Owners of small and middling gardens want the lawn kept short without walking behind a machine or burying a wire round the edge. They need a robotic lawn mower that finds its own way, mows, returns to its dock and goes out again, all season and in all weathers. One person must be able to carry it by one hand.

We build garden machines on our own assembly lines and have our own tool room, so new tooling is welcome. Dealers will replace the battery. Owners will change the blades with one common hand tool.

The dock and its position-correction station already exist. The station transmits at 868 MHz. The dock's tongue is 65 mm wide and 8 mm high, centred 138 mm above the ground. It carries two sprung pins 44 mm apart, each pressing with up to 10 N, and supplies 28 V at 3 A. The mower may arrive 10 mm off to either side and 4 mm high or low.

| Need | Target or limit |
|---|---|
| Volume | 20,000 a year |
| Overall size | at most 730 × 520 × 360 mm |
| Mass | at most 15 kg |
| Running time | 2.5 h at a mean load of 55 W |
| Lawn mown on one charge | at least 200 m² |
| Cutting height, set from a phone | from 25 mm or lower to 80 mm or higher |
| Slope | 40% |
| Air temperature | 5 to 40 °C, in full sun |
| Water | IPX5 |
| Blades at rest after a stop, a lift or loss of power | within 2 s |
| Obstacles | full-speed collision sensed, forwards and in reverse, without damage |
| Emergency stop | works with one sensing fault and without the software |
| Safety standard | IEC 60335-2-107 |

---

**What the hill and the charge ask for**

I start with the slope, at the full 15 kg allowed. On 40% the weight pulls back with 15 × 9.81 × 0.371 = 55 N, and I allow another 14 N for rolling in grass. With wheels of 115 mm radius, two driven wheels each need 69 × 0.115 / 2 = 4.0 N·m. A 42 mm planetary gearmotor rated at 5 N·m, with 10 at peak, covers that. At 36 rpm it gives 0.43 m/s.

Four driven wheels would grip better, but two more motors with shafts and brakes weigh 2.2 kg before their housings and wheels. My estimate for the machine is 13 kg, so that takes more than the margin. I drive the rear pair, steer by their difference in speed, and put two casters in front. About two thirds of the weight should rest on the driven wheels. The hill then asks for a friction of roughly 0.4 / 0.67 = 0.6, which wet grass may not give.

Each rear wheel carries about 43 N, centred 32 mm outside the outer of two 6001 bearings. The bending is 43 × 32 = 1,380 N·mm, or 8 MPa in the 12 mm shaft. The outer bearing sees about 43 × 40 / 8 = 215 N, which is light work. A sintered stainless hub, 22 mm across flats and 22 mm long, spreads the shaft's torque into the polypropylene wheel.

The dock's 28 V settles the cells. Seven lithium cells in series need 29.4 V to fill, but six need 25.2 V, which a step-down charger can give. Twelve 18650 cells would make 21.6 V × 6.4 Ah = 138 Wh, against 2.5 h × 55 W = 137.5 Wh, with nothing spare for ageing or cold. So I take two rows of six 21700 cells, which make 21.6 V × 10 Ah = 216 Wh for 0.3 kg more.

One disc cutting 220 mm wide sweeps 0.22 × 0.43 × 9,000 s = 850 m² in a charge. Even if overlap and turning waste three quarters of it, 200 m² remains. A wider disc would only draw more power. Three small blades swing on shoulder screws, so they fold back from a stone. At 3,000 rpm their tips run at 34.6 m/s. The motor's rated 0.2 N·m is 63 W at that speed, so long wet grass will shorten the run.

**Moving a cutter in and out of a sealed box**

I could set the cutting height by lowering the whole chassis. But the battery hatch's ribs are 75 mm above the ground, and the full 70 mm stroke would leave 5 mm under them. So only the cutter moves. Its motor stands in a glass-filled nylon cup with a three-start thread outside. A toothed acetal ring turns round the cup, and two flats stop the cup turning with it.

The lead is 18 mm on a mean radius of 35.5 mm, an angle of 4.6°. That holds by friction above 0.08, so the lift needs no brake. A worm gearmotor of 0.5 N·m gives 0.5 × 56 / 23 = 1.2 N·m at the ring. Lifting 50 N takes about 0.9 N·m with a friction of 0.2 in thread and collar. A rubber bellows closes the gap between cup and tub. The guard rides with the blades and reaches 5 mm below them at the sides and rear. Its front is open, because standing grass has to get in.

**One loose shell feels every knock**

A switch bar on the nose would miss reversing knocks and lifting. Instead the whole outer shell floats on four rubber posts, and linear Hall sensors inside the sealed lid watch magnets in the posts and under the top trim. At full speed the mower carries ½ × 13 × 0.43² = 1.2 J. In a head-on bump the shell may move 10 mm. After the first 3 mm it meets two hollow buffers, which would average about 170 N if they took everything over the last 7 mm. In reverse the shell has only 6 mm, and sensing takes the first 3. Over the other 3 a knock at full speed would average 400 N. So the controller reverses at no more than half speed, which cuts the energy to 0.3 J. Buffers at the tail could then keep the force to about 100 N.

The carrying handle sits under the tail and slides up 7.5 mm before it takes the weight. After 1.5 mm it meets three ribs of the shell and raises them 6 mm. I estimate about 4 mm at the rear posts, enough to trip the sensors and cut the blade motor before the drive wheels leave the ground.

The stop button is a lever hinged at its rear, so two magnets move together wherever it is pressed. Either channel clears a hardware latch that disables wheels and blade without the controller. Relays then short the wheel motors' windings and brake the blade motor through resistors. Shorted windings alone would let the stopped mower creep some 15 mm/s on a steep slope, so each wheel motor also has a spring-applied brake. Its 0.06 N·m becomes 7.2 N·m at the wheel, where the slope asks for 55 × 0.115 / 2 = 3.2. Each takes 5 W to open. Half the voltage then holds it off, so the two draw 2.5 W.

**Finding the way**

A satellite receiver takes corrections from the station. Where trees hide the sky, cameras take over. One camera looks up at a convex mirror and sees all round, which saves several cameras. A second looks ahead from a snout, beside a range sensor. Antenna and mirror need a clear view, so they share a polycarbonate dome on top. The vision computer makes 6 W inside a sealed box. It lies on a finned casting that closes a hole in the tub's floor, and with about 0.05 m² of surface the rise is 6 / (0.05 × 6) = 20 K.

**Twenty thousand sets of parts**

This volume carries moulds for all the large pieces. Shell, trim, bumper and stop button are ASA, for the sun. Tub and lid are PC-ABS, with 4 mm walls. Axle housings and heat sink are die-cast aluminium, and the housings' bearing and seal seats are bored in one set-up so that they are true to each other. Blades are stamped from 420 stainless steel, hardened and ground. Contacts are stamped bronze. Motors, bearings, pack, cameras and computer are bought.

The lid closes on a 4 mm silicone cord in a groove 3 mm deep, under 18 screws. The longest span between screws is 120 mm, where the rim bends, so I take soft 40 Shore A cord. Dome and lid shrink unequally, so one pin locates the dome and the farther holes are slots.

**Leads, building and service**

The charger's leads run along one side of the tub and the vision board's lead along the other, held in moulded forks. The blade motor's leads have a loop for the stroke. Four plugged leads join lid to tub, with slack to lift the lid 150 mm.

The bellows goes into the tub first, then the cutter and lift as one unit from above. Drives, casters, contacts, boards, heat sink and handle follow, then the lid. The battery goes in from below behind a hatch with eight screws. Wheels, guard and disc come next, then the shell, and last the dome through the trim's opening. The weak point in service is the stop button, which needs the lid off.

**Against the brief**

- Volume: missed for now. The moulds of shell, trim, bumper and dome have shut-offs without draft. Where each one runs when it leans 3 to 5° has to be worked out before steel is cut.
- Size: met, about 660 × 465 × 321 mm against 730 × 520 × 360.
- Mass: met, 13 kg of the 15 allowed. The pieces come to about 12.2 kg, which leaves 0.8 kg for the leads and for what is soldered to the boards.
- Running time: met on paper with a new pack, 216 Wh against 2.5 × 57.5 = 144. With an old, cold one it isn't shown. After losing a fifth to age and 15% to cold the pack holds 147 Wh, or 58.8 W for 2.5 h. The mean load and the wheel brakes take 55 + 2.5 = 57.5 W. Both losses are guesses, so the run is to be tested with an aged pack at 5 °C. If it falls short, the pack needs cells of higher capacity.
- Area: met on paper, 850 m² swept against 200 to be mown.
- Cutting height: range met, 20 to 90 mm where 25 to 80 is asked. At 20 the guard's hem is 15 mm off the ground and may touch on bumps. If it catches in trials, the lowest setting goes up to 25. Setting by phone is still open: a radio for it, with its antenna, has to be chosen and placed.
- Slope: torque met, 4.0 of 5 N·m. Grip to be tested, above all when stopped nose-down, where weight shifts to the casters and the braked wheels need more than 0.6. If wet grass gives less, the treads need sharper lugs.
- Temperature: to be tested, in full sun and with grass between the fins. In 40 °C air the heat sink reaches 40 + 20 = 60 °C. What sun, motors and charger add inside the closed box has to be worked out first, since the pack takes no charge above 45 °C.
- IPX5: to be tested, after the plastics have crept round the seals.
- Blade stop: to be tested, with the weakest motor supplied. Resistors for a nominal motor would stop it in 1.6 to 1.9 s, but a motor a tenth weaker brakes with 0.9² = 0.81 of the torque and could exceed 2 s. So the braking circuit has a fifth less resistance, and I expect at most 1.9 s from the weakest. In a motor a tenth stronger the braking current is then 1.1 / 0.81 = 1.36 times as high, and relay and resistors are rated for that.
- Collision: missed in reverse for now. Sensing and travel are provided both ways, but the tail needs buffers of its own. Their shape and stiffness have to be worked out, so that they take 0.3 J within 3 mm, before the shell strikes the lid. Force and damage to be tested both ways.
- Emergency stop: provided by two channels and a hardware latch. To be tested with each fault put in, and for creep on a slope.
- Dock: met on paper. The slot narrows to about 90 × 18 mm, which leaves the tongue 12 mm each side and nearly 5 mm above and below, for errors of 10 and 4 mm. In height that spares less than 1 mm, so the floating shell's level has to be tested, and the slot made higher if the shell sags. The contacts are 28 mm wide.
- Correction link: an 868 MHz antenna lies under the dome. Range to be tested.
- Blade change: met, by a 3 mm hexagon key.
- Battery change: met, by eight hatch screws and a keyed plug.
- Carrying: to be tested. The mower hangs nose-down from its tail handle, which then pulls sideways on its two stems. Their bending, and the load on their sleeves, must be calculated before release.
- IEC 60335-2-107: to be tested, above all with its probes at the guard's open front. The wheels have no drop sensors, so edges are left to the cameras. Tall grass may hide a drop from them, which is to be tested, so the mapped boundary must stay well back from any.

**Before steel is cut**

The model that follows doesn't have the leaning shut-offs, the tail's buffers or the phone's radio yet, and all three hold up its release.

design.py (build123d, millimetres) builds the pieces and their assembly, and ends with product, the parts list, where each made piece names the folder of its shop programs. Its other words: bodies: what moves as one, the first standing still; joins: how the copies of a body hold; joints: a tree, each at 0 in the pose drawn; stops: copies that meet at the end of a range; couples: gears, screws, belts and cables; rolls: how it runs on the floor; springs: their two ends; cables: drawn only; order: each copy with the way it comes from, and how far; show: about six seconds of the product at work; along: threaded on before the wire is fixed; bends: pressed aside as the other moves; yearly: how many are made in a year; spec: the ratings, loads, sizes and flows of such a product; drives: what moves each axis. Part 1 of 4:

FILE: design.py
"""Origin on the ground under the drive axle, X forward, Y left."""

import math
from functools import cache
from itertools import accumulate

from build123d import *


WALL = 4  # tub and lid
SKIN = 3.5  # other large mouldings
STOUT = 3  # mouldings of the cutter
THIN = 2.5  # small mouldings
DRAFT = 1
GAP = 0.3  # seams between mouldings
SIDES = (1, -1)
BIG_BOSS, BIG_PILOT, BIG_CLEAR = 8, 3.1, 4.3  # for 3.9 tapping screws
SMALL_BOSS, SMALL_PILOT, SMALL_CLEAR = 6, 2.3, 3.2  # for 2.9 tapping screws
BIG_DEPTH, SMALL_DEPTH = 14, 9  # their pilot holes
PCB = 1.6


def both(*spots):
    """The spots on the left, then their twins on the right."""
    return [*spots, *((x, -y, *rest) for x, y, *rest in spots if y)]


def polar(radius, angle, x=0.0, y=0.0):
    return x + radius * math.cos(math.radians(angle)), y + radius * math.sin(math.radians(angle))


def slope(angle):
    return math.tan(math.radians(angle))


def pins(d, root, tip, spots=((0, 0),), draft=DRAFT):
    """Upright bosses or core pins, d across at height tip, that widen toward height root."""
    wide = d / 2 + abs(tip - root) * slope(draft)
    way = (0, 0, 1 if tip > root else -1)
    if not draft:
        return [Solid.make_cylinder(d / 2, abs(tip - root), Plane((x, y, root), z_dir=way)) for x, y, *_ in spots]
    return [Solid.make_cone(wide, d / 2, abs(tip - root), Plane((x, y, root), z_dir=way)) for x, y, *_ in spots]


def rounded(corners, grow=0.0):
    """An outline through corners (x, y, radius), anticlockwise, moved outward by grow."""
    edges, ends = [], []
    for before, (x, y, radius), after in zip([corners[-1], *corners], corners, [*corners[1:], corners[0]]):
        here = Vector(x, y)
        a, b = (here - Vector(*before[:2])).normalized(), (Vector(*after[:2]) - here).normalized()
        out_a, out_b = Vector(a.Y, -a.X), Vector(b.Y, -b.X)
        mitre = (out_a + out_b) / (1 + a.dot(b))
        if not radius:
            ends.append([here + mitre * grow] * 2)
            continue
        turn = math.copysign(1, a.cross(b).Z)
        r = max(radius + turn * grow, 0.4)
        centre = here + mitre * (grow - turn * r)
        arc = [centre + way * turn * r for way in (out_a, mitre.normalized(), out_b)]
        edges.append(Edge.make_three_point_arc(*arc))
        ends.append(arc[::2])
    edges += [Edge.make_line(p[1], q[0]) for p, q in zip(ends, ends[1:] + ends[:1]) if (p[1] - q[0]).length > 1e-6]
    return Wire(edges)


def oblong(x0, x1, y0, y1, radius=0.0):
    return [(x1, y0, radius), (x1, y1, radius), (x0, y1, radius), (x0, y0, radius)]


def whole(half):
    """The corners of a symmetric outline, from those of its left half, front to rear."""
    return [*half, *((x, -y, r) for x, y, r in reversed(half) if y)]


def drafted(corners, root, tip, grow=0.0, draft=DRAFT):
    """The outline at height root, narrowing toward height tip."""
    return Solid.make_loft([Pos(Z=root) * rounded(corners, grow), Pos(Z=tip) * rounded(corners, grow - abs(tip - root) * slope(draft))], ruled=True)


def rib(a, b, thick, root, tip):
    """An upright rib from a to b, so thick at height tip."""
    along = Vector(*b) - Vector(*a)
    extra = abs(tip - root) * slope(0.6)
    place = Location((*a, 0), math.degrees(math.atan2(along.Y, along.X)))
    return place * drafted(oblong(0, along.length, -thick / 2, thick / 2), root, tip, extra, 0.6)


def cruciform(d, root, tip, x, y):
    """Two crossed ribs whose edges lie on a round, d across at height tip."""
    return pins(d, root, tip, [(x, y)], 0.5)[0] & rib((x - d, y), (x + d, y), 1.8, root, tip).fuse(rib((x, y - d), (x, y + d), 1.8, root, tip))


def cable_fork(x, y, d, root, tip):
    """Two prongs whose slot grips a lead of diameter d that runs along X."""
    floor = tip + math.copysign(2.5 * d, root - tip)
    return rib((x, y - d / 2 - 3), (x, y + d / 2 + 3), 2, root, tip) - drafted(oblong(x - 3, x + 3, y - d / 2, y + d / 2), tip, floor, 0.15)


def across(profile, half=300.0):
    """A side profile (x, z), run through the whole width."""
    return Solid.extrude(Face(Wire.make_polygon([(x, -half, z) for x, z in profile])), (0, 2 * half, 0))


def turned(profile):
    """A profile (r, z), revolved about Z."""
    return Solid.revolve(Face(Wire.make_polygon([(r, 0, z) for r, z in profile])), 360, Axis.Z)


def cut(*shapes):
    add(list(shapes), mode=Mode.SUBTRACT)


# ---------------------------------------------------------------- shell, trim and bumper

# One row a station round the left side, nose to tail: the skirt's foot, its flare, the shoulder crease,
# the seam between shell and trim, the valley crease of the trim, and the edge of its opening.
STATIONS = [
    ((485, 0, 43), 0, (480, 0, 184), (463, 0, 200), (446, 0, 210), (429, 0, 217)),
    ((476, 58, 43), 0, (470, 52, 185), (456, 47, 202), (439, 37, 212), (423, 26, 219)),
    ((453, 117, 43), 0, (444, 109, 187), (434, 97, 207), (419, 75, 217), (404, 52, 223)),
    ((419, 165, 43), 0, (411, 152, 191), (402, 136, 212), (390, 104, 222), (378, 71, 228)),
    ((378, 200, 43), 0, (375, 181, 195), (366, 155, 215), (357, 121, 226), (349, 84, 233)),
    ((335, 215, 43), 0, (333, 194, 198), (328, 160, 216), (322, 129, 228), (317, 93, 237)),
    ((285, 217, 43), 3, (284, 193, 197), (284, 153, 217), (282, 130, 228), (281, 97, 241)),
    ((238, 214, 43), 7, (238, 189, 192), (238, 147, 220), (240, 131, 227), (244, 96, 243)),
    ((195, 215, 43), 8, (195, 194, 186), (195, 155, 225), (198, 129, 230), (206, 91, 245)),
    ((163, 221, 43), 7, (163, 206, 182), (163, 171, 231), (165, 121, 234), (172, 85, 247)),
    ((138, 231, 43), 3, (136, 221, 184), (133, 181, 239), (134, 113, 239), (140, 81, 250)),
    ((110, 232, 50), 2, (108, 221, 208), (103, 185, 251), (103, 106, 244), (108, 80, 252)),
    ((70, 230, 70), 1, (68, 218, 240), (62, 183, 271), (64, 99, 250), (70, 79, 255)),
    ((20, 229, 90), 1, (20, 216, 258), (15, 177, 283), (20, 93, 255), (30, 79, 258)),
    ((-30, 228, 105), 1, (-30, 214, 257), (-30, 170, 278), (-22, 90, 258), (-5, 78, 260)),
    ((-82, 226, 111), 2, (-76, 208, 243), (-68, 164, 268), (-52, 87, 258), (-28, 74, 261)),
    ((-130, 219, 111), 3, (-112, 192, 236), (-92, 156, 262), (-72, 85, 257), (-42, 67, 261)),
    ((-156, 193, 111), 4, (-133, 169, 242), (-103, 140, 260), (-84, 79, 256), (-51, 57, 261)),
    ((-162, 140, 111), 5, (-142, 128, 251), (-105, 115, 260), (-88, 66, 256), (-56, 43, 261)),
    ((-163, 75, 111), 5, (-144, 70, 245), (-102, 70, 254), (-87, 40, 257), (-58, 24, 260)),
    ((-163, 0, 111), 5, (-145, 0, 244), (-103, 0, 254), (-86, 0, 257), (-59, 0, 260)),
]
FOOT, FLARE, SHOULDER, SEAM, VALLEY, OPENING = ([Vector(v) if isinstance(v, tuple) else v for v in column] for column in zip(*STATIONS))
SHOULDER_CROWN = [1, 1, 1, 1, 1, 1, 0, -1, -1, 0, 1, 2, 3, 3, 3, 3, 3, 3, 2, 1, 1]  # how far the band above the shoulder bulges
WALL_CROWN = 0.2  # and the wall below it
HUMP_CREST = [0.4] * 8 + [0.5, 1, 2, 3.5, 5, 6, 6, 5, 4, 3, 2, 0.6, 0.4]  # the same for the trim, near its seam
HUMP_FLANK = [0.4] * 8 + [0.2, 0, -0.5, -1, -1.5, -1.5, -1, -0.5, 0, 0.3, 0.5, 0.5, 0.4]  # and near its valley
ARCH = [(136, 50), (134, 86), (129, 138), (111, 183), (83, 217), (47, 240), (6, 249), (-36, 245), (-74, 228), (-101, 196), (-119, 158), (-127, 130)]
ARCH_TAIL = [(-133, 121), (-146, 115), (-152, 108)]
ARCH_CORNER, ARCH_BEVEL = 7, (8, 2.2)  # radius of the skirt's corner; width and depth of the bevel round the arch
TAIL_RIBS, TAIL_RIB_PITCH, TAIL_RIB_X, TAIL_RIB_FOOT, TAIL_RIB_KNEE = 7, 47.5, -134.7, 112.5, 140  # inside the tail; the handle lifts the middle three
BUMPER_END = [(294, 38), (297, 62), (302, 82), (311, 96), (328, 106)]  # side profile, at the shell's wall
BUMPER_TOP, BUMPER_EDGE, BUMPER_PROUD = 104, 99, 10.5  # heights of its chamfer; how far it stands out
SKIRT_Z, NOSE_HEM = 43, 84  # lower edges of the shell, beside and behind the bumper
TEETH, TOOTH_PITCH, COMB_TOP, COMB_TIP = 18, 14.6, 78, 50
SLOT_Z, SLOT_W, SLOT_H, SLOT_BEVEL = 138, 108, 26, (9, 4)  # charging slot; its bevel goes through most of the wall, so that the core draws
TRIM_SCREW_STATIONS, TRIM_BOSS, TRIM_CUP = (1, 3, 6, 9, 13, 16, 20), 16, 10
GATE_STATIONS, GATE_NOTCH, GATE_LEAN = (8, 14), 6, 4  # notches where the gates are drilled off
BUMPER_SCREW_Y = (4 * TOOTH_PITCH, 150, 211)
MOUNTS = both((262, 116, 175), (-31, 101, 195))  # seats of the four shell posts on the lid
POST_HIGH, BALL, SOCKET_EARS = 40, 15.5, 14
MAGNET_D, MAGNET_H = 6, 3
BUMP_MAGNETS = both((62, 100, MOUNTS[1][2] + 4))  # at the ends of two fingers under the trim
SOCKET_TOP = POST_HIGH + 7.5
UP = Vector(0, 0, 1)
STEPS = [0, *accumulate(((a - b).length + (c - d).length) / 2 for a, b, c, d in zip(SHOULDER, SHOULDER[1:], SEAM, SEAM[1:]))]


def curve(ring):
    """The left half of a ring of stations, square to the middle plane at both ends."""
    ends = [(0, ring[1].Y / STEPS[1], 0), (0, -ring[-2].Y / (STEPS[-1] - STEPS[-2]), 0)]
    return Edge.make_spline(ring, tangents=ends, parameters=STEPS, scale=False)


def runs(ring):
    spline = curve(ring)
    return [spline.tangent_at(p) for p in ring]


def between(a, b, share, bulge=None):
    """A ring part of the way from ring a to ring b, lifted off their chord by bulge."""
    ring = [p + (q - p) * share for p, q in zip(a, b)]
    return [p + t.cross(q - o).normalized() * lift for p, t, o, q, lift in zip(ring, runs(ring), a, b, bulge)] if bulge else ring


def toward(a, b, distance):
    return [p + (q - p).normalized() * distance for p, q in zip(a, b)]


def shifted(ring, out=0.0, up=0.0):
    outs = out if isinstance(out, list) else [out] * len(ring)
    return [p + t.cross(UP).normalized() * o + UP * up for p, t, o in zip(ring, runs(ring), outs)]


def level(ring, z):
    return [Vector(p.X, p.Y, z) for p in ring]


def inset(before, ring, after, depth):
    """The ring moved into the wall, square to the bands on both sides of it."""
    moved = []
    for o, p, q, t in zip(before, ring, after, runs(ring)):
        normals = [t.cross(way).normalized() for way in (p - o, q - p) if way.length]
        moved.append(p - (normals[0] + normals[-1]) * (depth / (1 + normals[0].dot(normals[-1]))))
    return moved


def insets(rings, depth):
    return [inset(a, b, c, depth) for a, b, c in zip([rings[0], *rings], rings, [*rings[1:], rings[-1]])]


def skinned(*bands):
    """The solid that these bands of rings enclose. Two rings give a ruled band, more a smooth one."""
    left = [face for band in bands for face in Shell.make_loft([Wire(curve(ring)) for ring in band], ruled=len(band) == 2).faces()]
    body = Solid(Shell([*left, *(face.mirror(Plane.XZ) for face in left)]))
    return body if body.volume > 0 else Solid(body.wrapped.Complemented())


def ruled(*rings):
    return [[a, b] for a, b in zip(rings, rings[1:])]


@cache
def wall_at(z):
    """The ring of the shell's side wall at a height, without its flare."""
    base = shifted(FOOT, [-f for f in FLARE])
    return [p + (q - p) * ((z - p.Z) / (q.Z - p.Z)) for p, q in zip(base, SHOULDER)]


@cache
def shell_rings():
    """Outside of the shell from the foot up: hem, flare, wall, rounded shoulder, and the band up to the seam."""
    base = shifted(FOOT, [-f for f in FLARE])
    hem = shifted(toward(base, SHOULDER, 4), FLARE)
    knee = shifted(toward(base, SHOULDER, 14), [0.3 * f for f in FLARE])
    band = between(SHOULDER, SEAM, 0.5, SHOULDER_CROWN)
    below, above = toward(SHOULDER, base, 4.5), toward(SHOULDER, band, 4.5)
    crease = between(between(below, above, 0.5), SHOULDER, 0.5)
    low = toward(base, SHOULDER, 34)
    wall = [between(low, below, k / 5, [WALL_CROWN * k * (5 - k) / 6] * len(low)) for k in range(6)]
    return [FOOT, hem, knee, *wall, crease, above, band, between(SEAM, band, 0.3, [-0.1 * c for c in SHOULDER_CROWN]), SEAM]


@cache
def trim_rings():
    """Top of the trim from the seam inward: hump, valley crease, and the band round the opening."""
    crest, flank = between(SEAM, VALLEY, 0.3, HUMP_CREST), between(SEAM, VALLEY, 0.68, HUMP_FLANK)
    return [shifted(SEAM, -GAP), crest, flank, VALLEY, between(VALLEY, OPENING, 0.5, [0.5] * len(SEAM)), OPENING]


def under_seam(inward, depth):
    """A ring plumb under the trim's edge, so far in from the seam and so far under the trim's top."""
    edge, crest = trim_rings()[:2]
    normals = [t.cross(q - p).normalized() for p, q, t in zip(edge, crest, runs(edge))]
    return [q - UP * ((depth + n.dot(q - p)) / n.Z) for p, q, n in zip(SEAM, shifted(SEAM, -inward), normals)]


@cache
def under_trim(depth):
    """All that lies so far under the trim's top: bosses end there."""
    mid = insets(trim_rings(), depth)
    return skinned(mid[:4], mid[3:], *ruled(mid[-1], level(mid[-1], 150), level(mid[0], 150), mid[0]))


@cache
def trim_screws():
    spots = under_seam(12, 0)
    return both(*((round(spots[k].X), round(spots[k].Y), round(spots[k].Z) - TRIM_BOSS) for k in TRIM_SCREW_STATIONS))


def on_nose(ring, y):
    """The point of a ring's front part that lies y from the middle, and the way out of the ring there."""
    line, low, high = curve(ring), 0.0, 0.29
    for _ in range(24):
        mid = (low + high) / 2
        low, high = (mid, high) if (line @ mid).Y < abs(y) else (low, mid)
    flip = lambda v: Vector(v.X, math.copysign(v.Y, y), v.Z)
    return flip(line @ mid), flip((line % mid).cross(UP).normalized())


def on_tail(ring, y):
    """The point of a ring's rear part that lies y from the middle."""
    line, low, high = curve(ring), 0.75, 1.0
    for _ in range(24):
        mid = (low + high) / 2
        low, high = (mid, high) if (line @ mid).Y > abs(y) else (low, mid)
    return line @ mid


def tail_ribs():
    middle, ribs = insets(shell_rings(), SKIN / 2), []
    for k in range(TAIL_RIBS):
        y = (k - (TAIL_RIBS - 1) / 2) * TAIL_RIB_PITCH
        back = [(p.X, p.Z) for p in (on_tail(ring, y) for ring in middle[1:12])]
        (x0, z0), (x1, z1) = back[-2:]
        edge = lambda z: (TAIL_RIB_X + (z - TAIL_RIB_FOOT) * slope(0.7), z)
        roof = edge(z0 + (z1 - z0) * (edge(z0)[0] - x0) / (x1 - x0))
        profile = [(back[0][0], TAIL_RIB_FOOT), *(p for p in back if p[0] < roof[0] - 0.5), roof, edge(TAIL_RIB_FOOT if abs(y) < 60 else TAIL_RIB_KNEE)]
        ribs.append(across(profile) & drafted(oblong(-170, -120, y - 2, y + 2), 260, TAIL_RIB_FOOT - 1, 0.15, 0.5))
    return ribs


@cache
def bumper_screws():
    spots = [on_nose(shifted(wall_at(NOSE_HEM), 4.6), y)[0] for y in BUMPER_SCREW_Y]
    return both(*((round(p.X, 1), round(p.Y, 1)) for p in spots))


@cache
def slot_funnel():
    """The charging slot, which narrows inward and follows the nose's curve."""
    nose = lambda y, z: on_nose(wall_at(SLOT_Z), y)[0].X + (z - SLOT_Z) * (wall_at(SLOT_Z + 1)[0].X - wall_at(SLOT_Z)[0].X)

    def mouth(share, x):
        """The outline so much of the bevel further in, at x(y, z)."""
        w, h = (size / 2 - share * bevel for size, bevel in zip((SLOT_W, SLOT_H), SLOT_BEVEL))
        flat = rounded(oblong(-w, w, SLOT_Z - h, SLOT_Z + h, 3)).order_edges()
        return Wire([Edge.make_spline([(x(p.X, p.Y), p.X, p.Y) for p in edge.positions([k / 6 for k in range(7)])]) for edge in flat])

    x = wall_at(SLOT_Z)[0].X
    return Solid.make_loft([mouth(-0.4, lambda y, z: x + 8), mouth(-0.15, lambda y, z: nose(y, z) + 0.5), mouth(1, lambda y, z: nose(y, z) - 2.6), mouth(1.2, lambda y, z: x - 22)], ruled=True)


@cache
def shell_blank():
    """The shell before its charging slot and the bevels of its arches."""
    out = shell_rings()
    room, ways = insets(out, SKIN), [t.cross(UP).normalized() for t in runs(SEAM)]
    outside = lambda p, k: (p - SEAM[k]).dot(ways[k])  # how far a point lies outside the seam
    room[0] = shifted(FOOT, -SKIN)
    room[-2:] = [[p + (q - p) * ((3.2 - outside(p, k)) / (outside(q, k) - outside(p, k))) for k, (p, q) in enumerate(zip(room[-1], room[-3]))]]
    step, ledge = under_seam(0.3, SKIN + 0.2), under_seam(8, SKIN + 0.2)  # the rebate that the trim lies in
    lip, root = shifted(ledge, 0.3, -SKIN - 0.9), shifted(step, 1.9, -SKIN + 0.1)
    near, far = under_seam(2.2, SKIN + 1.2), under_seam(21.5, SKIN + 4.2)
    relief = [shifted(near, 1, 22), near, far, shifted(far, 0, 30)]
    arch = [Edge.make_spline([(x, -300, z) for x, z in line]) for line in (ARCH, [ARCH[-1], *ARCH_TAIL])]
    x, z = ARCH[0]
    arch.append(Edge.make_three_point_arc(*((x + ARCH_CORNER + u, -300, z + v) for u, v in (polar(ARCH_CORNER + 0.3 * k, 180 + 42 * k) for k in range(3)))))
    arch += Wire.make_polygon([arch[1] @ 1, (ARCH_TAIL[-1][0], -300, 30), ((arch[2] @ 1).X, -300, 30), arch[2] @ 1], close=False).edges()
    bands = lambda rings: [rings[0:2], rings[1:4], rings[3:9], rings[8:11], rings[10:]]
    with BuildPart() as shell:
        add(skinned(*bands(out), *ruled(SEAM, step, ledge, lip, root, room[-1]), *bands(room[:-1]), room[-2:], [room[0], FOOT]))
        for x, y in bumper_screws():  # lugs for the bumper
            way = on_nose(wall_at(NOSE_HEM), y)[1]
            add(Location((x, y, 0), math.degrees(math.atan2(way.Y, way.X))) * drafted(oblong(-6.6, 3.1, -3.9, 3.9, 1), NOSE_HEM - 1, NOSE_HEM + THIN, draft=2))
        cut(Solid.extrude(Face(Wire(arch)), (0, 600, 0)), across([(305, 30), (312, 70), (324, NOSE_HEM), (520, NOSE_HEM), (520, 30)]))
        add(tail_ribs())  # their level feet reach into the arch's outline, over the handle
        cut(*pins(SMALL_CLEAR, NOSE_HEM + 4, NOSE_HEM - 1, bumper_screws()))
        add([pins(TRIM_CUP + 2 * THIN, z + TRIM_BOSS + 2, z - THIN, [(x, y)])[0] for x, y, z in trim_screws()])
        cut(skinned(*ruled(*relief, relief[0])))
        cut(*(pins(TRIM_CUP, z + 30, z, [(x, y)])[0] for x, y, z in trim_screws()))
        cut(*(pins(BIG_CLEAR, z + 1, z - 4, [(x, y)])[0] for x, y, z in trim_screws()))
    return shell.part


@cache
def arch_bevels():
    """What the bevels round the two wheel arches take away."""
    (wide, deep), line, sections = ARCH_BEVEL, Edge.make_spline([(x, 0, z) for x, z in ARCH]), []
    skin = lambda p: max((hit for hit, _ in shell_blank().find_intersection_points(Axis(p, (0, 1, 0)))), key=lambda hit: hit.Y)
    for k in range(25):
        edge, away = line @ (k / 24), (line % (k / 24)).cross(Vector(0, -1, 0))
        low, high = skin(edge + away) - Vector(0, deep if 0 < k < 24 else -0.3, 0), skin(edge + away * wide) + Vector(0, 0 if 0 < k < 24 else 0.3, 0)
        a, b = low - (high - low) * 0.4, low + (high - low) * 1.6
        sections.append(Wire.make_polygon([a, b, (b.X, 300, b.Z), (a.X, 300, a.Z)]))
    left = Solid.make_loft(sections)
    return [left, left.mirror(Plane.XZ)]


def gate_places():
    """Where the shell's gates meet its ledge, under the trim; x points inward, and z leans inward."""
    spots, ways = under_seam(9.6, SKIN + 2.2), runs(SEAM)
    left = [(spots[k], UP.cross(ways[k]).normalized()) for k in GATE_STATIONS]
    flip = lambda v: Vector(v.X, -v.Y, v.Z)
    return [Plane(p, way - UP * slope(GATE_LEAN), UP + way * slope(GATE_LEAN)) for p, way in (*left, *((flip(p), flip(way)) for p, way in left))]


def make_shell():
    with BuildPart() as shell:
        add(shell_blank())
        cut(slot_funnel(), *arch_bevels(), *(place * pins(GATE_NOTCH, -8, 8, draft=0)[0] for place in gate_places()))
    return shell.part


def socket_screws():
    return [(x + way * SOCKET_EARS, y, z + SOCKET_TOP) for x, y, z in MOUNTS for way in SIDES]


def make_top_trim():
    top = trim_rings()
    low = insets(top, SKIN)
    low[0] = under_seam(GAP + 0.3, SKIN - 0.2)
    bevel, hem = shifted(OPENING, -4, -6), shifted(OPENING, -4.2, -8.5)
    back, root = shifted(OPENING, -1.4, -8.5), toward(low[-1], low[-2], 2.5)
    rests = [(x, y, z + SOCKET_TOP) for x, y, z in MOUNTS]  # these bear on the posts' balls
    bosses = [(BIG_BOSS, BIG_PILOT, 11.5, spot) for spot in trim_screws()] + [(SMALL_BOSS, SMALL_PILOT, 8, spot) for spot in socket_screws() + rests]
    fingers = [cruciform(MAGNET_D + 4, z + 60, z, x, y) for x, y, z in BUMP_MAGNETS]
    with BuildPart() as trim:
        add(skinned(top[:4], top[3:], *ruled(OPENING, bevel, hem, back, root), [low[3], low[4], root], low[:4], [low[0], top[0]]))
        add(under_trim(SKIN / 2) & Compound([pins(d, z + 30, z, [(x, y)], 0.7)[0] for d, _, _, (x, y, z) in bosses] + fingers))
        cut(*(pins(pilot, z - 1, z + depth, [(x, y)], 0.5)[0] for _, pilot, depth, (x, y, z) in bosses))
        cut(*(pins(MAGNET_D + 0.1, z - 1, z + MAGNET_H, [(x, y)], 0)[0] for x, y, z in BUMP_MAGNETS))
    return trim.part


def bumper_ends(forward=0.0):
    """What lies behind the bumper's two rounded, bevelled ends."""
    bevel, start = 0.45, 150
    end = Edge.make_spline([(x + forward - bevel * (212 - start), start, z - forward * z / 200) for x, z in BUMPER_END])
    a, b = end @ 0, end @ 1
    rest = Wire.make_polygon([b, (b.X + 20, start, 120), (-300, start, 120), (-300, start, a.Z), a], close=False)
    left = Solid.extrude(Face(Wire([end, *rest.edges()])), (bevel * 100, 100, 0))
    return [left, left.mirror(Plane.XZ), Solid.make_box(500, 2 * start + 20, 100, Plane((-250, -start - 10, 30)))]


def make_bumper():
    at = lambda z, out, flare=0.0: shifted(wall_at(z), [out + flare * f for f in FLARE])
    body = [at(SKIRT_Z, BUMPER_PROUD + 1), at(BUMPER_EDGE, BUMPER_PROUD), at(BUMPER_TOP, GAP + 0.15), at(77, GAP + 0.15), at(57, 0.7, 0.3), at(SKIRT_Z, 0.6, 1.3)]
    room = [at(40, BUMPER_PROUD + 1 - THIN), at(BUMPER_EDGE - 1.6, BUMPER_PROUD - THIN), at(BUMPER_TOP - 2, -1), at(40, -1)]
    ribs = []
    for k in range(TEETH):
        y = (k - (TEETH - 1) / 2) * TOOTH_PITCH
        ribs.append(rib((430, y), (505, y), 3, BUMPER_TOP, 41))
    slot = Face(Pos(430, 0, 0) * Plane.YZ.location * rounded([(5.5, 38, 0), (3, COMB_TOP, 1.5), (-3, COMB_TOP, 1.5), (-5.5, 38, 0)]))
    last = TEETH / 2 * TOOTH_PITCH  # beside the last slot the band's corner is rounded
    corner = lambda side: rounded([(side * y, z, r) for y, z, r in [(last, 38, 0), (last + 17, 38, 0), (last + 17, 45.6, 0), (last + 5, 46.6, 8), (last + 4, 58, 0), (last, 58, 0)]][::side])
    with BuildPart() as bumper:
        add(skinned(*ruled(*body, body[0])))
        cut(*bumper_ends())
        cut(skinned(*ruled(*room, room[0])).cut(*bumper_ends(THIN + 0.3), *ribs, *pins(SMALL_BOSS + 1, BUMPER_TOP, NOSE_HEM + THIN, bumper_screws())))
        cut(*pins(SMALL_PILOT, NOSE_HEM, NOSE_HEM + THIN + 8, bumper_screws(), 0.5))
        cut(*(Pos(0, (k - TEETH / 2) * TOOTH_PITCH) * Solid.extrude(slot, (80, 0, 0)) for k in range(TEETH + 1)))
        cut(*(Solid.extrude(Face(Pos(430, 0, 0) * Plane.YZ.location * corner(side)), (80, 0, 0)) for side in SIDES))
        cut(across([(400, 30), (400, SKIRT_Z - 1), (500, COMB_TIP), (510, COMB_TIP), (510, 30)]))
    return bumper.part


# Shell suspension: each rubber post stands in a cap on the lid. It rises against its spring when the shell is lifted,
# with the magnet in its foot; in a collision it bends, and the trim's two magnets shift over the lid
POST_FOOT, POST_D, POST_NECK, POST_LIFT = 22, 15, 11, 6
CAP_HIGH, CAP_EARS = 20, 19
POST_THROAT = POST_NECK + 0.5  # the head's flat underside hooks 2 a side over the socket's ledge
BUMP, BUMP_BACK = 10, 6  # the shell's travel in a head-on collision, and in reverse; it is sensed from 3 on, and the steepest slope shifts it 1.3
# Two hollow buffers beside the contacts meet the shell after 3; with the posts they take the 1.2 J of a collision at full speed
BUFFER_X, BUFFER_Y, BUFFER_Z, BUFFER_SIZE, BUFFER_WALL = 430, 75, 104, (28, 22, 20), 5.5


def make_shell_post():
    r, grip = BALL / 2, MAGNET_D / 2 - 0.25
    with BuildPart() as post:
        with BuildSketch(Plane.XZ):
            with BuildLine():
                Polyline((r, POST_HIGH + 1), (r, POST_HIGH), (POST_NECK / 2, POST_HIGH), (POST_NECK / 2, 27), (POST_D / 2, 23.5), (POST_D / 2, 3), (POST_FOOT / 2, 3), (POST_FOOT / 2, 0), (grip, 0), (grip, MAGNET_H), (2.2, MAGNET_H), (2, 22), (1.8, 26), (1.6, POST_HIGH + 2), (0, POST_HIGH + 2), (0, SOCKET_TOP), (3.2, SOCKET_TOP))
                RadiusArc((3.2, SOCKET_TOP), (r, POST_HIGH + 1), 2 * r)
            make_face()
        revolve(axis=Axis.Z)
    return post.part


def make_buffer():
    long, wide, high = BUFFER_SIZE
    outline = [(long, -wide / 2, wide / 2 - 0.1), (long, wide / 2, wide / 2 - 0.1), (0, wide / 2, 1), (0, -wide / 2, 1)]
    with BuildPart() as buffer:
        with BuildSketch():
            add(Face(rounded(outline)))
            add(Face(rounded([(x, y, r if x else BUFFER_WALL + 2) for x, y, r in outline], -BUFFER_WALL)), mode=Mode.SUBTRACT)
        extrude(amount=high)
    return buffer.part


def make_post_cap():
    bore, stop = POST_FOOT / 2 + GAP, 3 + POST_LIFT
    ears = [(way * CAP_EARS, 0) for way in SIDES]
    with BuildPart() as cap:
        add(drafted(oblong(-CAP_EARS - 5, CAP_EARS + 5, -5.5, 5.5, 5), 0, THIN, draft=2))
        add(turned([(0, 0), (bore + THIN, 0), (bore + THIN - 0.2, stop + 2), (12, stop + 4), (11.8, CAP_HIGH + THIN), (0, CAP_HIGH + THIN)]))
        cut(turned([(0, 0), (bore + 0.15, 0), (bore, stop), (9.6, stop), (9.4, CAP_HIGH), (POST_D / 2 + 0.25, CAP_HIGH), (POST_D / 2 + 0.2, CAP_HIGH + THIN), (0, CAP_HIGH + THIN)]))
        cut(*pins(SMALL_CLEAR, THIN, 0, ears))
    return cap.part


def make_post_socket():
    r, top, throat = BALL / 2, SOCKET_TOP - POST_HIGH, POST_THROAT / 2
    with BuildPart() as socket:
        add(drafted(oblong(-SOCKET_EARS - 4.5, SOCKET_EARS + 4.5, -5, 5, 4.5), top, top - THIN, draft=2))
        add(turned([(0, top), (r + THIN, top), (r + THIN - 0.2, -1), (r + 1.9, -6), (0, -6)]))
        cut(turned([(0, top), (r + 0.3, top), (r + 0.15, -0.05), (throat + 0.03, -0.05), (throat, -1.2), (r + 0.6, -6), (0, -6)]))  # a lead-in of 28 degrees, then the ledge
        cut(*pins(SMALL_CLEAR, top - THIN, top, [(way * SOCKET_EARS, 0) for way in SIDES]))
    return socket.part


def coil(outer, wire, length):
    with BuildPart() as spring:
        with BuildSketch():
            Circle(outer / 2)
            Circle(outer / 2 - wire, mode=Mode.SUBTRACT)
        extrude(amount=length)
    return spring.part


POST_SPRING = dict(outer=18, wire=1, length=CAP_HIGH - 3)


def make_post_spring():
    return coil(**POST_SPRING)


# ---------------------------------------------------------------- dome, cameras, panel and stop button

DECK_X, DECK_Z, DECK_TILT = 82, 236, 7.7  # the lid is level behind DECK_X, and falls toward the nose ahead of it
FLANGE = whole([(417, 24, 40), (385, 58, 100), (325, 83, 200), (235, 94, 250), (148, 72, 200), (100, 42, 60), (79, 14, 20)])
DOME_SCREWS = both((86, 0), (148, 63), (235, 85), (325, 76), (392, 44))  # the front pair stands beside the snout, where a driver reaches it
DOME_PINS, DOME_PIN = both((262, 85)), 3  # the left one locates the dome over its seal, the right one clocks it
DOME_NEAR, DOME_FLOAT = 50, 0.6  # holes further than this from the left pin are slots, so much longer each way
# x, half width and height of the dome, about a line that runs 10 under the deck
DOME = [(91, 5, 3), (94, 14, 10), (101, 23, 20), (116, 36, 37), (139, 50, 59), (172, 65, 84), (209, 75, 104), (246, 78, 116), (285, 76, 122), (325, 67, 122), (355, 56, 112), (378, 42, 94), (391, 31, 73), (399, 21, 50), (403, 11, 27), (404.5, 4, 10)]
DOME_FULL, DOME_SEAL, DOME_CORD = 2.25, -10, 2  # fullness of its sections; where the seal runs inside the flange's edge, and its cord
SNOUT_X, SNOUT_Z, SNOUT_W, SNOUT_H, SNOUT_R = 423, 243, 64, 32, 8
COVER_GAP, COVER_TOP, COVER_REAR, COVER_STEP_X = 5, 265, 272, 233
COVER_SCREWS, COVER_SEAT = both((240, 48), (370, 0)), 244
EYE_X, MIRROR_D, MIRROR_Z = 281, 40, 314  # the panoramic camera looks up at the mirror
EYE_SCREWS, EYE_SEAT = both((EYE_X, 12)), 254
ARM = [(249, 260), (247, 271), (238, 285), (235, 297), (243, 308), (258, 312), (278, 312.5)]
ARM_THICK, ARM_WIDE = 3, 5
LAMP_X, LAMP_Y, LAMP_Z = 340, 34, 250
LORA_X, LORA_SIZE = 317, (14, 50, 0.4)  # the 868 MHz antenna, under the inner cover's roof
SNOUT_SOCKET, SNOUT_PLUG = (392.5, 0, 197), (3.6, 20, 5.5)  # on the deck ahead of the inner cover, where a hand reaches it with the dome off
FRONT_EYE_Y, RANGER_Y, HEADLIGHT_Y, BEZEL_DEEP = -17, -1, 15, 20
PANEL, PANEL_TOP, PANEL_SEAM = oblong(14, 77.5, -60, 60, 10), 252, 2
PANEL_X, KEY_PITCH, KEY_Y, KEYS, SWITCH_HIGH = 46, 11, 41, 4, 5
SCREEN = oblong(PANEL_X - 19, PANEL_X + 19, -30, 30, 2)
PANEL_SCREWS, PANEL_SEAT = both((22.5, 24), (69.5, 24)), 241
STOP, STOP_X, STOP_TOP, STOP_TRAVEL = oblong(-34, 9, -35, 35, 5), -12.5, 263, 4
STOP_PIVOT, STOP_PIN, STOP_SADDLE = -43, 4.6, 39  # the button is a lever: its pin lies in two saddles on the lid, under the frame
STOP_SWING = round(math.degrees(math.asin(STOP_TRAVEL / (STOP[0][0] - STOP_PIVOT))), 1)  # until its front edge meets the lid
STOP_MAGNETS, STOP_MAGNET_D, STOP_MAGNET_LIFT = both((-1, 24)), 8, 0.3  # marked north pole down
FRAME_TOP, FRAME_SCREWS = 245, both((-56, 30))
FRAME_BOSSES, FRAME_PILOT_DEPTH = both((STOP_X, 47)), 7  # screwed from inside the lid, they hold the frame down in line with the spring
FRAME_SEAL, FRAME_SEAL_THICK, FRAME_RECESS, FRAME_SEAT = (3.1, 6.4), 1, 7, DECK_Z - THIN  # a bonded seal lies under each head, in a recess
STOP_FOOT, STOP_SPIGOT = DECK_Z + STOP_TRAVEL, 13.6
STOP_SPRING = dict(outer=16.5, wire=1, length=STOP_TOP - THIN - DECK_Z)
KEY_X = [PANEL_X + (k - (KEYS - 1) / 2) * KEY_PITCH for k in range(KEYS)]


def deck(x):
    return DECK_Z - (x - DECK_X) * slope(DECK_TILT)


ON_DECK = Location((250, 0, deck(250)), (0, DECK_TILT, 0)) * Pos(-250, 0, 0)


def under_deck(up=0.0):
    return across([(40, deck(40) + up), (460, deck(460) + up), (460, 30), (40, 30)])


@cache
def egg(depth):
    """The dome's body, so far inside its skin."""
    x0, x1 = DOME[0][0], DOME[-1][0]
    wide, high = max(r[1] for r in DOME), max(r[2] for r in DOME)
    shape = [(math.copysign(abs(math.cos(t)) ** (2 / DOME_FULL), math.cos(t)), math.copysign(abs(math.sin(t)) ** (2 / DOME_FULL), math.sin(t))) for t in (math.radians(a) for a in range(-90, 270, 30))]
    sections = []
    for x, w, h in DOME:
        x = x0 + 1.8 * depth + (x - x0) * (1 - 2.8 * depth / (x1 - x0))
        points = [(x, u * w * (1 - depth / wide), deck(x) - 10 + v * h * (1 - depth / high)) for u, v in shape]
        sections.append(Wire(Edge.make_spline(points, periodic=True, parameters=list(range(13)))))
    return Solid.make_loft(sections)


def snout(grow, back, front, taper):
    """The camera snout between two x; it narrows toward the front by taper."""
    end = lambda x: Plane((x, 0, SNOUT_Z), (0, 1, 0), (1, 0, 0)) * rounded(oblong(-SNOUT_W / 2, SNOUT_W / 2, -SNOUT_H / 2, SNOUT_H / 2, SNOUT_R), grow + (SNOUT_X - x) * slope(taper))
    return Solid.make_loft([end(back), end(front)], ruled=True)


def dome_seat(x):
    return round(deck(x) + SKIN + 1.5, 1)


def dome_hole(d, root, tip, x, y):
    """A hole in the dome's flange, d wide at height tip. The far ones are slots that point at the left pin, as dome and lid shrink unequally."""
    away = Vector(x, y) - Vector(*DOME_PINS[0])
    if away.length < DOME_NEAR:
        return pins(d, root, tip, [(x, y)])[0]
    slot = oblong(-d / 2 - DOME_FLOAT, d / 2 + DOME_FLOAT, -d / 2, d / 2, d / 2)
    return Location((x, y, 0), math.degrees(math.atan2(away.Y, away.X))) * drafted(slot, root, tip, abs(tip - root) * slope(DRAFT))


@cache
def dome_blank():
    """The dome before its snout."""
    with BuildPart() as dome:
        add(drafted(FLANGE, 180, 245, 0.6, 0.6) & under_deck(SKIN))
        add(egg(0))
        add([pins(SMALL_BOSS + 1, deck(x) - 2, dome_seat(x), [(x, y)], 3)[0] for x, y in DOME_SCREWS])
        cut(under_deck(0.04), egg(THIN))
        cut(*(dome_hole(SMALL_CLEAR, dome_seat(x) + 1, deck(x) - 2, x, y) for x, y in DOME_SCREWS))
        cut(*(dome_hole(DOME_PIN + 0.15, deck(x) - 2, deck(x) + SKIN + 1, x, y) for x, y in DOME_PINS))
    return dome.part


def snout_body():
    return snout(0, 366, SNOUT_X, 2)


def snout_bore():
    return snout(-2, 360, SNOUT_X + 1, -0.6)


def make_dome():
    with BuildPart() as dome:
        add(dome_blank())
        add(snout_body() - egg(THIN / 2))
        cut(snout_bore())
    return dome.part


def cover_top(depth):
    return across([(80, COVER_REAR - depth), (COVER_STEP_X - 4 - depth / 3, COVER_REAR - depth), (COVER_STEP_X + 4 - depth / 3, COVER_TOP - depth), (420, COVER_TOP - depth), (420, 340), (80, 340)])


def lamp_windows():
    return [Location((LAMP_X, side * 75, LAMP_Z), (side * 90, 0, 0)) * drafted(oblong(-8, 8, -8.5, 8.5, 2), 0, 75 - LAMP_Y - 2, draft=1) for side in SIDES]


@cache
def cover_blank():
    """The inner cover before its lamp windows."""
    ceiling = COVER_TOP - THIN
    foot = oblong(ARM[0][0] - 3.4, ARM[0][0] + 3, -ARM_THICK / 2 - 0.05, ARM_THICK / 2 + 0.05)
    with BuildPart() as cover:
        add(egg(COVER_GAP) - cover_top(0))
        cut(egg(COVER_GAP + THIN) - cover_top(THIN), under_deck(GAP))
        add(drafted(oblong(EYE_X - 19, EYE_X + 19, -19, 19, 2), COVER_TOP - 1, COVER_TOP + 0.8, draft=10))
        add(pins(SMALL_BOSS, ceiling + 1, COVER_SEAT, COVER_SCREWS) + pins(SMALL_BOSS, ceiling + 1, EYE_SEAT, EYE_SCREWS))
        add([rib((LAMP_X - 7, side * (LAMP_Y - 1.2)), (LAMP_X + 7, side * (LAMP_Y - 1.2)), 2, ceiling + 1, LAMP_Z - 7) for side in SIDES])
        add(drafted(foot, ceiling + 1, ARM[0][1] - 2, 2))
        cut(drafted(foot, COVER_TOP + 1, ARM[0][1] - 0.2, 0.05, 0.5))
        cut(*pins(SMALL_PILOT, COVER_SEAT - 1, ceiling - 2, COVER_SCREWS, 0.5), *pins(SMALL_PILOT, EYE_SEAT - 1, EYE_SEAT + SMALL_DEPTH, EYE_SCREWS, 0.5))
        cut(*pins(15, COVER_TOP + 2, ceiling - 1, [(EYE_X, 0)]))
        cut(Solid.extrude(Face(Pos(378, 0, 0) * Plane.YZ.location * rounded([(25, 180, 0), (23, SNOUT_Z + 7, 5), (-23, SNOUT_Z + 7, 5), (-25, 180, 0)])), (30, 0, 0)))  # for the snout's cables
    return cover.part


def make_inner_cover():
    with BuildPart() as cover:
        add(cover_blank())
        cut(*lamp_windows())
    return cover.part


def make_mirror():
    r = MIRROR_D / 2
    with BuildPart() as bowl:
        with BuildSketch(Plane.XZ):
            with BuildLine():
                Polyline((1.6, -12), (1, -32), (0, -32), (0, -9.5), (1.2, -9.5), (1.4, 2), (3.4, 2), (3.6, -9.4))
                ThreePointArc((3.6, -9.4), (11, -6.7), (r - 2.2, -1.6))
                Polyline((r - 2.2, -1.6), (r - 2.1, 0), (r, 0), (r - 0.1, -2.6))
                ThreePointArc((r - 0.1, -2.6), (11, -9.2), (1.6, -12))
            make_face()
        revolve(axis=Axis.Z)
        cut(drafted(oblong(-r - 2, -2.4, -ARM_THICK / 2, ARM_THICK / 2), 4, ARM[-1][1] - MIRROR_Z - ARM_WIDE / 2 - 0.6, 0.13, 0.5))  # the arm's seat
    return bowl.part


def make_mirror_arm():
    with BuildPart() as arm:
        with BuildSketch(Plane.XZ):
            with BuildLine():
                Spline(*ARM, tangents=[(0, 1), (1, 0)])
            trace(line_width=ARM_WIDE)
        extrude(amount=ARM_THICK / 2, both=True)
    return arm.part


BEZEL = oblong(-SNOUT_H / 2, SNOUT_H / 2, -SNOUT_W / 2, SNOUT_W / 2, SNOUT_R)  # seen from the front, its z forward
WINDOW_THICK = 1.5


def make_camera_bezel():
    lenses = [(0, FRONT_EYE_Y), (0, HEADLIGHT_Y)]
    with BuildPart() as bezel:
        add(drafted(BEZEL, 0, -BEZEL_DEEP, -2.07, 0.6))
        cut(drafted(BEZEL, -BEZEL_DEEP - 1, -2, -3.9, 0.6))
        add(pins(17, -1, -9, lenses))
        cut(*pins(14.1, -10, -2, lenses, 0.5), *pins(11, 1, -3, lenses, 12))
        cut(drafted(oblong(-5, 5, RANGER_Y - 3, RANGER_Y + 3, 1), 1, -3, draft=3))
    return bezel.part

def make_camera_window():
    with BuildPart() as window:
        add(drafted(BEZEL, WINDOW_THICK, 0, -2.05, 0.6))
    return window.part


def make_screen_window():
    with BuildPart() as window:
        add(drafted(SCREEN, PANEL_TOP, PANEL_TOP - WINDOW_THICK, -0.1, 2))
    return window.part


def key_outline(x, y=0.0):
    return oblong(x - 3.5, x + 3.5, y - 5, y + 5, 1)


def make_key_strip():
    """Four keys on a mat whose rim is bonded under the lid all round, and stands on the board round the tact switches."""
    mat, ceiling = oblong(KEY_X[0] - 7.5, KEY_X[-1] + 7.5, -8.5, 8.5, 3), PANEL_TOP - WALL
    with BuildPart() as strip:
        add(drafted(mat, PANEL_SEAT, ceiling))
        cut(drafted(mat, PANEL_SEAT - 1, ceiling - 0.85, -1.6))
        add([drafted(key_outline(x), ceiling - 0.5, PANEL_TOP + 0.5, -0.25, 2) for x in KEY_X])
        add(pins(3.5, ceiling, PANEL_SEAT + SWITCH_HIGH + 0.2, [(x, 0) for x in KEY_X], 3))
    return strip.part


def make_stop_button():
    ceiling, low, r = STOP_TOP - THIN, STOP_FOOT + STOP_MAGNET_LIFT, STOP_PIN / 2
    cheek = STOP_SADDLE - 3.3
    with BuildPart() as button:
        add(drafted(STOP, STOP_FOOT, STOP_TOP, draft=2))
        fillet(button.faces().sort_by(Axis.Z)[-1].edges(), 2.5)
        add(drafted(oblong(STOP_X - 16, STOP_X + 16, -41, 41, 3), STOP_FOOT, FRAME_TOP - THIN, draft=2))
        add(drafted(oblong(STOP_PIVOT, STOP_X - 10, -cheek, cheek), STOP_FOOT, STOP_FOOT + 2, draft=2))
        with BuildSketch(Plane.XZ):
            with BuildLine():
                for way in SIDES:  # each half of the pin has its draft
                    ThreePointArc((STOP_PIVOT - r, STOP_FOOT), (STOP_PIVOT, STOP_FOOT + way * (r - 0.05)), (STOP_PIVOT + r, STOP_FOOT))
            make_face()
        extrude(amount=STOP_SADDLE + 4, both=True)
        cut(drafted(STOP, STOP_FOOT - 1, ceiling, -THIN, 2))
        add([cruciform(STOP_SPIGOT, ceiling + 1, ceiling - 5, STOP_X, 0)] + pins(STOP_MAGNET_D + 3, ceiling + 1, low, STOP_MAGNETS, 0.6))
        cut(*pins(6.6, STOP_FOOT, ceiling, STOP_MAGNETS, 0.5))
        cut(*pins(STOP_MAGNET_D + 0.1, STOP_FOOT, low + MAGNET_H, STOP_MAGNETS, 0))
    return button.part


def make_stop_frame():
    outline = [(13.6, -60, 2), (13.6, 60, 2), (-50, 60, 14), (-50, -60, 14)]
    with BuildPart() as frame:
        add(drafted(outline, DECK_Z, FRAME_TOP, draft=3))
        add([drafted(oblong(x - 4.5, x + 10, y - 4.5, y + 4.5, 4), DECK_Z, DECK_Z + THIN, draft=2) for x, y in FRAME_SCREWS])
        cut(drafted(outline, DECK_Z - 1, FRAME_TOP - THIN, -2, 3), drafted(STOP, FRAME_TOP - 4, FRAME_TOP + 1, 0.6, 2))
        add(pins(SMALL_BOSS, FRAME_TOP - 1, DECK_Z, FRAME_BOSSES))
        cut(*pins(SMALL_CLEAR, DECK_Z + 4, DECK_Z - 1, FRAME_SCREWS), *pins(SMALL_PILOT, DECK_Z - 1, DECK_Z + FRAME_PILOT_DEPTH, FRAME_BOSSES, 0.5))
    return frame.part


def make_stop_spring():
    return coil(**STOP_SPRING)


# ---------------------------------------------------------------- chassis

CHASSIS = whole([(447, 54, 16), (412, 96, 24), (326, 96, 16), (294, 140, 16), (-112, 140, 26)])  # the tub's wall at its rim
RIM, WELL, FLOOR, WELL_X = 160, 84, 126, 42  # heights of the rim and of the two undersides; where the rear well ends
RIM_WIDE, RIM_CORD = 7.5, 4
RIM_SCREWS = both((458, 0), (438, 82), (385, 107), (319, 124.5), (240, 151), (150, 151), (60, 151), (-60, 151), (-123, 95), (-123, 0))
AXLE_Z, AXLE_Y, AXLE_BOLTS = 115, 151, 23  # drive axle; face that the axle housings seat on; half the pitch of their screws
SPIGOT, SPIGOT_CORD = 48, 2
CASTERS, CASTER_R, CASTER_TRAIL = both((350, 122)), 43, 22
CASTER_BEARINGS, CASTER_SEAT = (112, 143), 21.94  # undersides of the two 608, and their bored press seats
LEAD_IN = 0.5
CUTTER_X, COLLAR_R, DRUM_SEAT = 180, 60, 143
DRUM_EARS, SHIELD_R = range(65, 360, 90), 123
DRUM_SCREWS = [polar(70, a) for a in DRUM_EARS]
BAY, BAY_X, BAY_TOP = oblong(-93, -45, -68, 68, 4), -69, RIM + 3
HATCH_RIB_Y = 22
HATCH_SCREWS = both(*((BAY_X + way * x, y) for x, y in ((15, 81), (35, HATCH_RIB_Y)) for way in SIDES))
BAY_SOCKET, SWITCH_AT, SPEAKER_AT, VENT_AT = (BAY_X, 45), (-66, 106), (-66, -106), (272, -62)
SOCKET_FLAT, PLUG_FLAT = 7, 4.2  # these clock the battery socket in the tub, and the pack's plug in the socket
HANDLE_X, HANDLE_Y, HANDLE_Z = -144, 71, (87, 111)
# The handle slides up in two sleeves. It raises the shell's tail by its ribs, and so trips the rear lift sensors before the wheels leave the ground.
HANDLE_STEMS, HANDLE_STEM, HANDLE_RISE = both((-127, 62)), 9, TAIL_RIB_FOOT - HANDLE_Z[1] + POST_LIFT
MAIN_SCREWS, MAIN_SEAT = both((-30, 72), (-30, 0), (90, 72), (90, 0)), 146
VISION_SCREWS, VISION_SEAT = both((295, 40), (405, 40)), 139
CHARGER_SCREWS = [(x, y) for x in (312, 398) for y in (55, 83)]
COMPUTER_AT, COMPUTER_SIZE = (360, 0), (55, 40, 5)  # under the vision board, over the heat sink's opening in the floor
SINK_BOSS, SINK_CORD, SINK_HOLES = 72, 2, both((33, 38.5), (-33, 38.5))
SINK_SCREWS = [(COMPUTER_AT[0] + x, y) for x, y in SINK_HOLES]
FENCES = ((102, 45, 176), (283, 50, 190))  # x, half width and top: they keep the lid's slack leads off the cutter
TUB_FORKS, LID_FORKS = ((250, 108, 4.4), (140, 108, 4.4), (250, -90, 4.5), (140, -90, 4.5)), both((150, 94, 3), (200, 100, 3))  # x, y and lead
CONTACTS, CONTACT_THICK, HOLDER_SCREWS = both((432, 22)), 1, both((432, 47))
STUD_CORD, STUD_RECESS = 1.5, 1.15  # O-ring round each contact's stud
HUMP_R, HUMP_TOP, CUP_TOP, DUCT_X = 47, 246, 234, 125
RADIO_SCREWS, RADIO_SEAT = both((256, 30), (326, 30)), 221
DECK_HOLE, SPLASH_Y, SPLASH_TOP, LID_RAMP = (348, 0), 131, 246, (120, 215)
HALL_HOLES, HALL_DROP, HALL_CHIP = 10, 6, 1.4  # half the pitch of a Hall board's holes; how far it hangs under the lid; its chip, off the middle
HALL_SENSORS = [
    *((x, y, z, 270 if x > 0 else 90) for x, y, z in MOUNTS),
    *((x, y, DECK_Z, 180 if y > 0 else 0) for x, y in STOP_MAGNETS),
    *((x - 7, y, MOUNTS[1][2], 270) for x, y, _ in BUMP_MAGNETS),  # behind their magnets, so that the field tells the way
]
HALL_BOARDS = [(*polar(HALL_CHIP, angle - 90, x, y), z - WALL - HALL_DROP, angle) for x, y, z, angle in HALL_SENSORS]
SQUARE = [(a * AXLE_BOLTS, b * AXLE_BOLTS) for a in SIDES for b in SIDES]


def on_axle(side, y=AXLE_Y):
    """A place on the drive axle, with its z outward."""
    return Location((0, side * y, AXLE_Z), (-90 * side, 0, 0))


def hall_screws():
    return [(*polar(way * HALL_HOLES, angle, x, y), z) for x, y, z, angle in HALL_BOARDS for way in SIDES]


def cap_screws():
    return [(x + way * CAP_EARS, y, z) for x, y, z in MOUNTS for way in SIDES]


def past_flat(flat, z0, z1):
    """What a flat on the right of a round takes away."""
    return drafted(oblong(-15, 15, -15, -flat), z0, z1, draft=0)


def tub_body(depth):
    step = across([(WELL_X - depth, 70), (WELL_X + 4 - depth, FLOOR + depth), (500, FLOOR + depth), (500, 70)])
    return drafted(CHASSIS, RIM + depth, WELL + depth, depth * (slope(2) - 1), 2) - step


@cache
def tub_blank(stock=0.0):
    """The tub before the two seats of its axle housings, with so much stock on the radius of the casters' bearing seats."""
    well, floor = WELL + WALL, FLOOR + WALL
    drum = [(CUTTER_X + x, y) for x, y in DRUM_SCREWS]
    rear, front = [s for s in MAIN_SCREWS if s[0] < WELL_X], [s for s in MAIN_SCREWS if s[0] > WELL_X]
    sleeve_foot, buttress = HANDLE_Z[1] + HANDLE_RISE, BUFFER_SIZE[1] / 2
    with BuildPart() as tub:
        add(tub_body(0))
        add(drafted(CHASSIS, RIM, RIM - 5.5, RIM_WIDE))
        add(pins(BIG_BOSS + 0.4, RIM, RIM - BIG_DEPTH - 2, RIM_SCREWS))
        for x, y in CASTERS:  # outriggers with the bearing towers
            side = math.copysign(1, y)
            add(drafted([(px, side * py, r) for px, py, r in [(384, 98, 0), (362, 137, 12), (336, 137, 10), (316, 122, 0), (328, 98, 0)]][:: int(side)], RIM, RIM - WALL))
            add(pins(26.6, RIM, CASTER_BEARINGS[0], [(x, y)], 0.6))
            add([rib((x, y), (to_x, side * to_y), 2, RIM - 1, FLOOR + 2) for to_x, to_y in ((338, 93), (366, 93), (309, 112))])
        add([rib((WELL_X - 2, side * 136.3), (283, side * 136.3), 2.6, floor - 1, WELL + 2) for side in SIDES])  # skirts
        for x, y in HANDLE_STEMS:
            add([*pins(HANDLE_STEM + 6, RIM, sleeve_foot, [(x, y)], 0.6), drafted(oblong(x, x + 12, y - 6, y + 6), RIM, RIM - WALL)])
            add([rib((x, y), (x + 18.5, y + way * 11), 2.2, RIM - 1, sleeve_foot + 1) for way in SIDES])
        for side in SIDES:  # buttresses for the buffers
            y = side * BUFFER_Y
            add(drafted(oblong(BUFFER_X - 3.3, BUFFER_X, y - buttress, y + buttress), RIM - 5, BUFFER_Z - 1, 0.35, 0.5))
            add([rib((BUFFER_X - 24, y + way * 7), (BUFFER_X - 2, y + way * 7), 2.2, RIM - 5, BUFFER_Z) - across([(400, FLOOR), (BUFFER_X - 24, FLOOR), (BUFFER_X - 6, BUFFER_Z - 1), (400, BUFFER_Z - 1)]) for way in SIDES])
        cut(tub_body(WALL), *pins(HANDLE_STEM + 0.6, sleeve_foot - 1, RIM + 1, HANDLE_STEMS, 0.5))
        cut(drafted(CHASSIS, RIM + 1, RIM - 3, 5.1, 2) - drafted(CHASSIS, RIM - 4, RIM + 2, 0.2, 2))  # seal groove
        add(drafted(BAY, well - 1, BAY_TOP + WALL, WALL + 0.7))
        add(pins(2 * COLLAR_R + 2 * WALL, floor - 1, DRUM_SEAT - 1.5, [(CUTTER_X, 0)]))
        add(pins(BIG_BOSS, floor - 1, DRUM_SEAT, drum) + pins(BIG_BOSS, well - 1, WELL + BIG_DEPTH + 2, HATCH_SCREWS))
        add(pins(SMALL_BOSS + 1.4, well - 1, MAIN_SEAT, rear, 2) + pins(SMALL_BOSS, floor - 1, MAIN_SEAT, front) + pins(SMALL_BOSS, floor - 1, VISION_SEAT, VISION_SCREWS + CHARGER_SCREWS))
        add(pins(SMALL_BOSS, floor - 1, FLOOR + SMALL_DEPTH + 2, HOLDER_SCREWS + SINK_SCREWS))
        add(pins(SINK_BOSS + 7, floor - 1, floor + 3, [COMPUTER_AT]))
        add([rib((x, -y), (x, y), 1.8, floor - 1, top) for x, y, top in FENCES] + [cable_fork(x, y, d, floor - 1, floor + 22) for x, y, d in TUB_FORKS])
        add(pins(44, well - 1, well + 4, [SPEAKER_AT]))
        add([rib((x, -y), (x, y), 2, floor - 1, floor + 6) for x, y in ((70, 137), (283, 137), (418, 83))])
        add([rib(polar(COLLAR_R + 2, a, CUTTER_X), polar(96, a, CUTTER_X), 2, floor - 1, floor + 9) for a in range(20, 360, 45)])
        add(Pos(CUTTER_X, 0) * turned([(SHIELD_R, floor - 1), (SHIELD_R + WALL, floor - 1), (SHIELD_R + WALL - 0.5, WELL), (SHIELD_R + 0.5, WELL)]))  # shield round the blade guard
        add([rib((70, side * 100), (283, side * 100), 2, floor - 1, floor + 5.5) for side in SIDES])
        cut(drafted(BAY, WELL - 1, BAY_TOP, 0.7), Pos(*BAY_SOCKET, BAY_TOP) * (pins(16, WALL + 1, -1, draft=0)[0] - past_flat(SOCKET_FLAT + 0.05, -2, WALL + 2)))
        bore, seat = SINK_BOSS / 2 + 0.4, SINK_BOSS / 2 + 0.2 + 0.8 * SINK_CORD  # the heat sink's O-ring is squeezed across, so its screws don't load the floor
        cut(Pos(*COMPUTER_AT, FLOOR) * turned([(0, -1), (seat + 1, -1), (seat + 0.03, 0.4), (seat - 0.03, 2.7), (bore, 2.7), (bore - 0.1, 9), (0, 9)]))
        cut(*pins(2 * COLLAR_R, FLOOR - 1, DRUM_SEAT, [(CUTTER_X, 0)]))
        cut(*pins(BIG_PILOT, RIM + 1, RIM - BIG_DEPTH, RIM_SCREWS, 0.5), *pins(BIG_PILOT, DRUM_SEAT + 1, DRUM_SEAT - BIG_DEPTH, drum, 0.5), *pins(BIG_PILOT, WELL - 1, WELL + BIG_DEPTH, HATCH_SCREWS, 0.5))
        cut(*pins(SMALL_PILOT, MAIN_SEAT + 1, MAIN_SEAT - SMALL_DEPTH, rear, 0.5), *pins(4, WELL - 1, MAIN_SEAT - SMALL_DEPTH - 2, rear, 2))
        cut(*pins(SMALL_PILOT, MAIN_SEAT + 1, floor, front, 0.5), *pins(SMALL_PILOT, VISION_SEAT + 1, floor, VISION_SCREWS + CHARGER_SCREWS, 0.5))
        cut(*pins(SMALL_PILOT, FLOOR - 1, FLOOR + SMALL_DEPTH, HOLDER_SCREWS + SINK_SCREWS, 0.5), *pins(7.2, FLOOR - 1, FLOOR + STUD_RECESS, CONTACTS))
        (low, high), seat = CASTER_BEARINGS, CASTER_SEAT - 2 * stock
        cut(*pins(19.6, high + 1, low, CASTERS, 0.5), *pins(seat, low - 1, low + 7, CASTERS, 0), *pins(seat, high + 8, high, CASTERS, 0), *pins(22.4, RIM + 1, high + 7, CASTERS))
        cut(*pins(CASTER_SEAT - 2 * LEAD_IN, low - LEAD_IN, low + 2 * LEAD_IN, CASTERS, 45))
        cut(*pins(40.1, well + 5, well, [SPEAKER_AT], 0.5), *pins(3, WELL - 1, well + 1, [SPEAKER_AT, *(polar(r, a, *SPEAKER_AT) for r, n in ((7, 6), (14, 12)) for a in range(0, 360, 360 // n))]))
        cut(*pins(20, WELL - 1, well + 1, [SWITCH_AT], 0), *pins(12, FLOOR - 1, floor + 1, [VENT_AT], 0), *pins(3.2, FLOOR - 1, floor + 1, CONTACTS))
    return tub.part


def axle_seat():
    return turned([(0, -14), (SPIGOT / 2 + 4.6, -14), (SPIGOT / 2 + 4.4, 0), (0, 0)]).fuse(*pins(BIG_BOSS, -14, 0, SQUARE))


def axle_holes():
    """The seat's bore with the recess for its O-ring, and the four pilot holes."""
    bore = SPIGOT / 2
    return Compound([turned([(0, -19), (bore + 0.05, -19), (bore + 0.25, -1.55), (bore + 2.6, -1.55), (bore + 2.65, 1), (0, 1)]), *pins(BIG_PILOT, 1, -13, SQUARE, 0.5)])


def make_tub():
    with BuildPart() as tub:
        add(tub_blank())
        add([on_axle(side) * axle_seat() for side in SIDES])
        cut(*(on_axle(side) * axle_holes() for side in SIDES))
    return tub.part
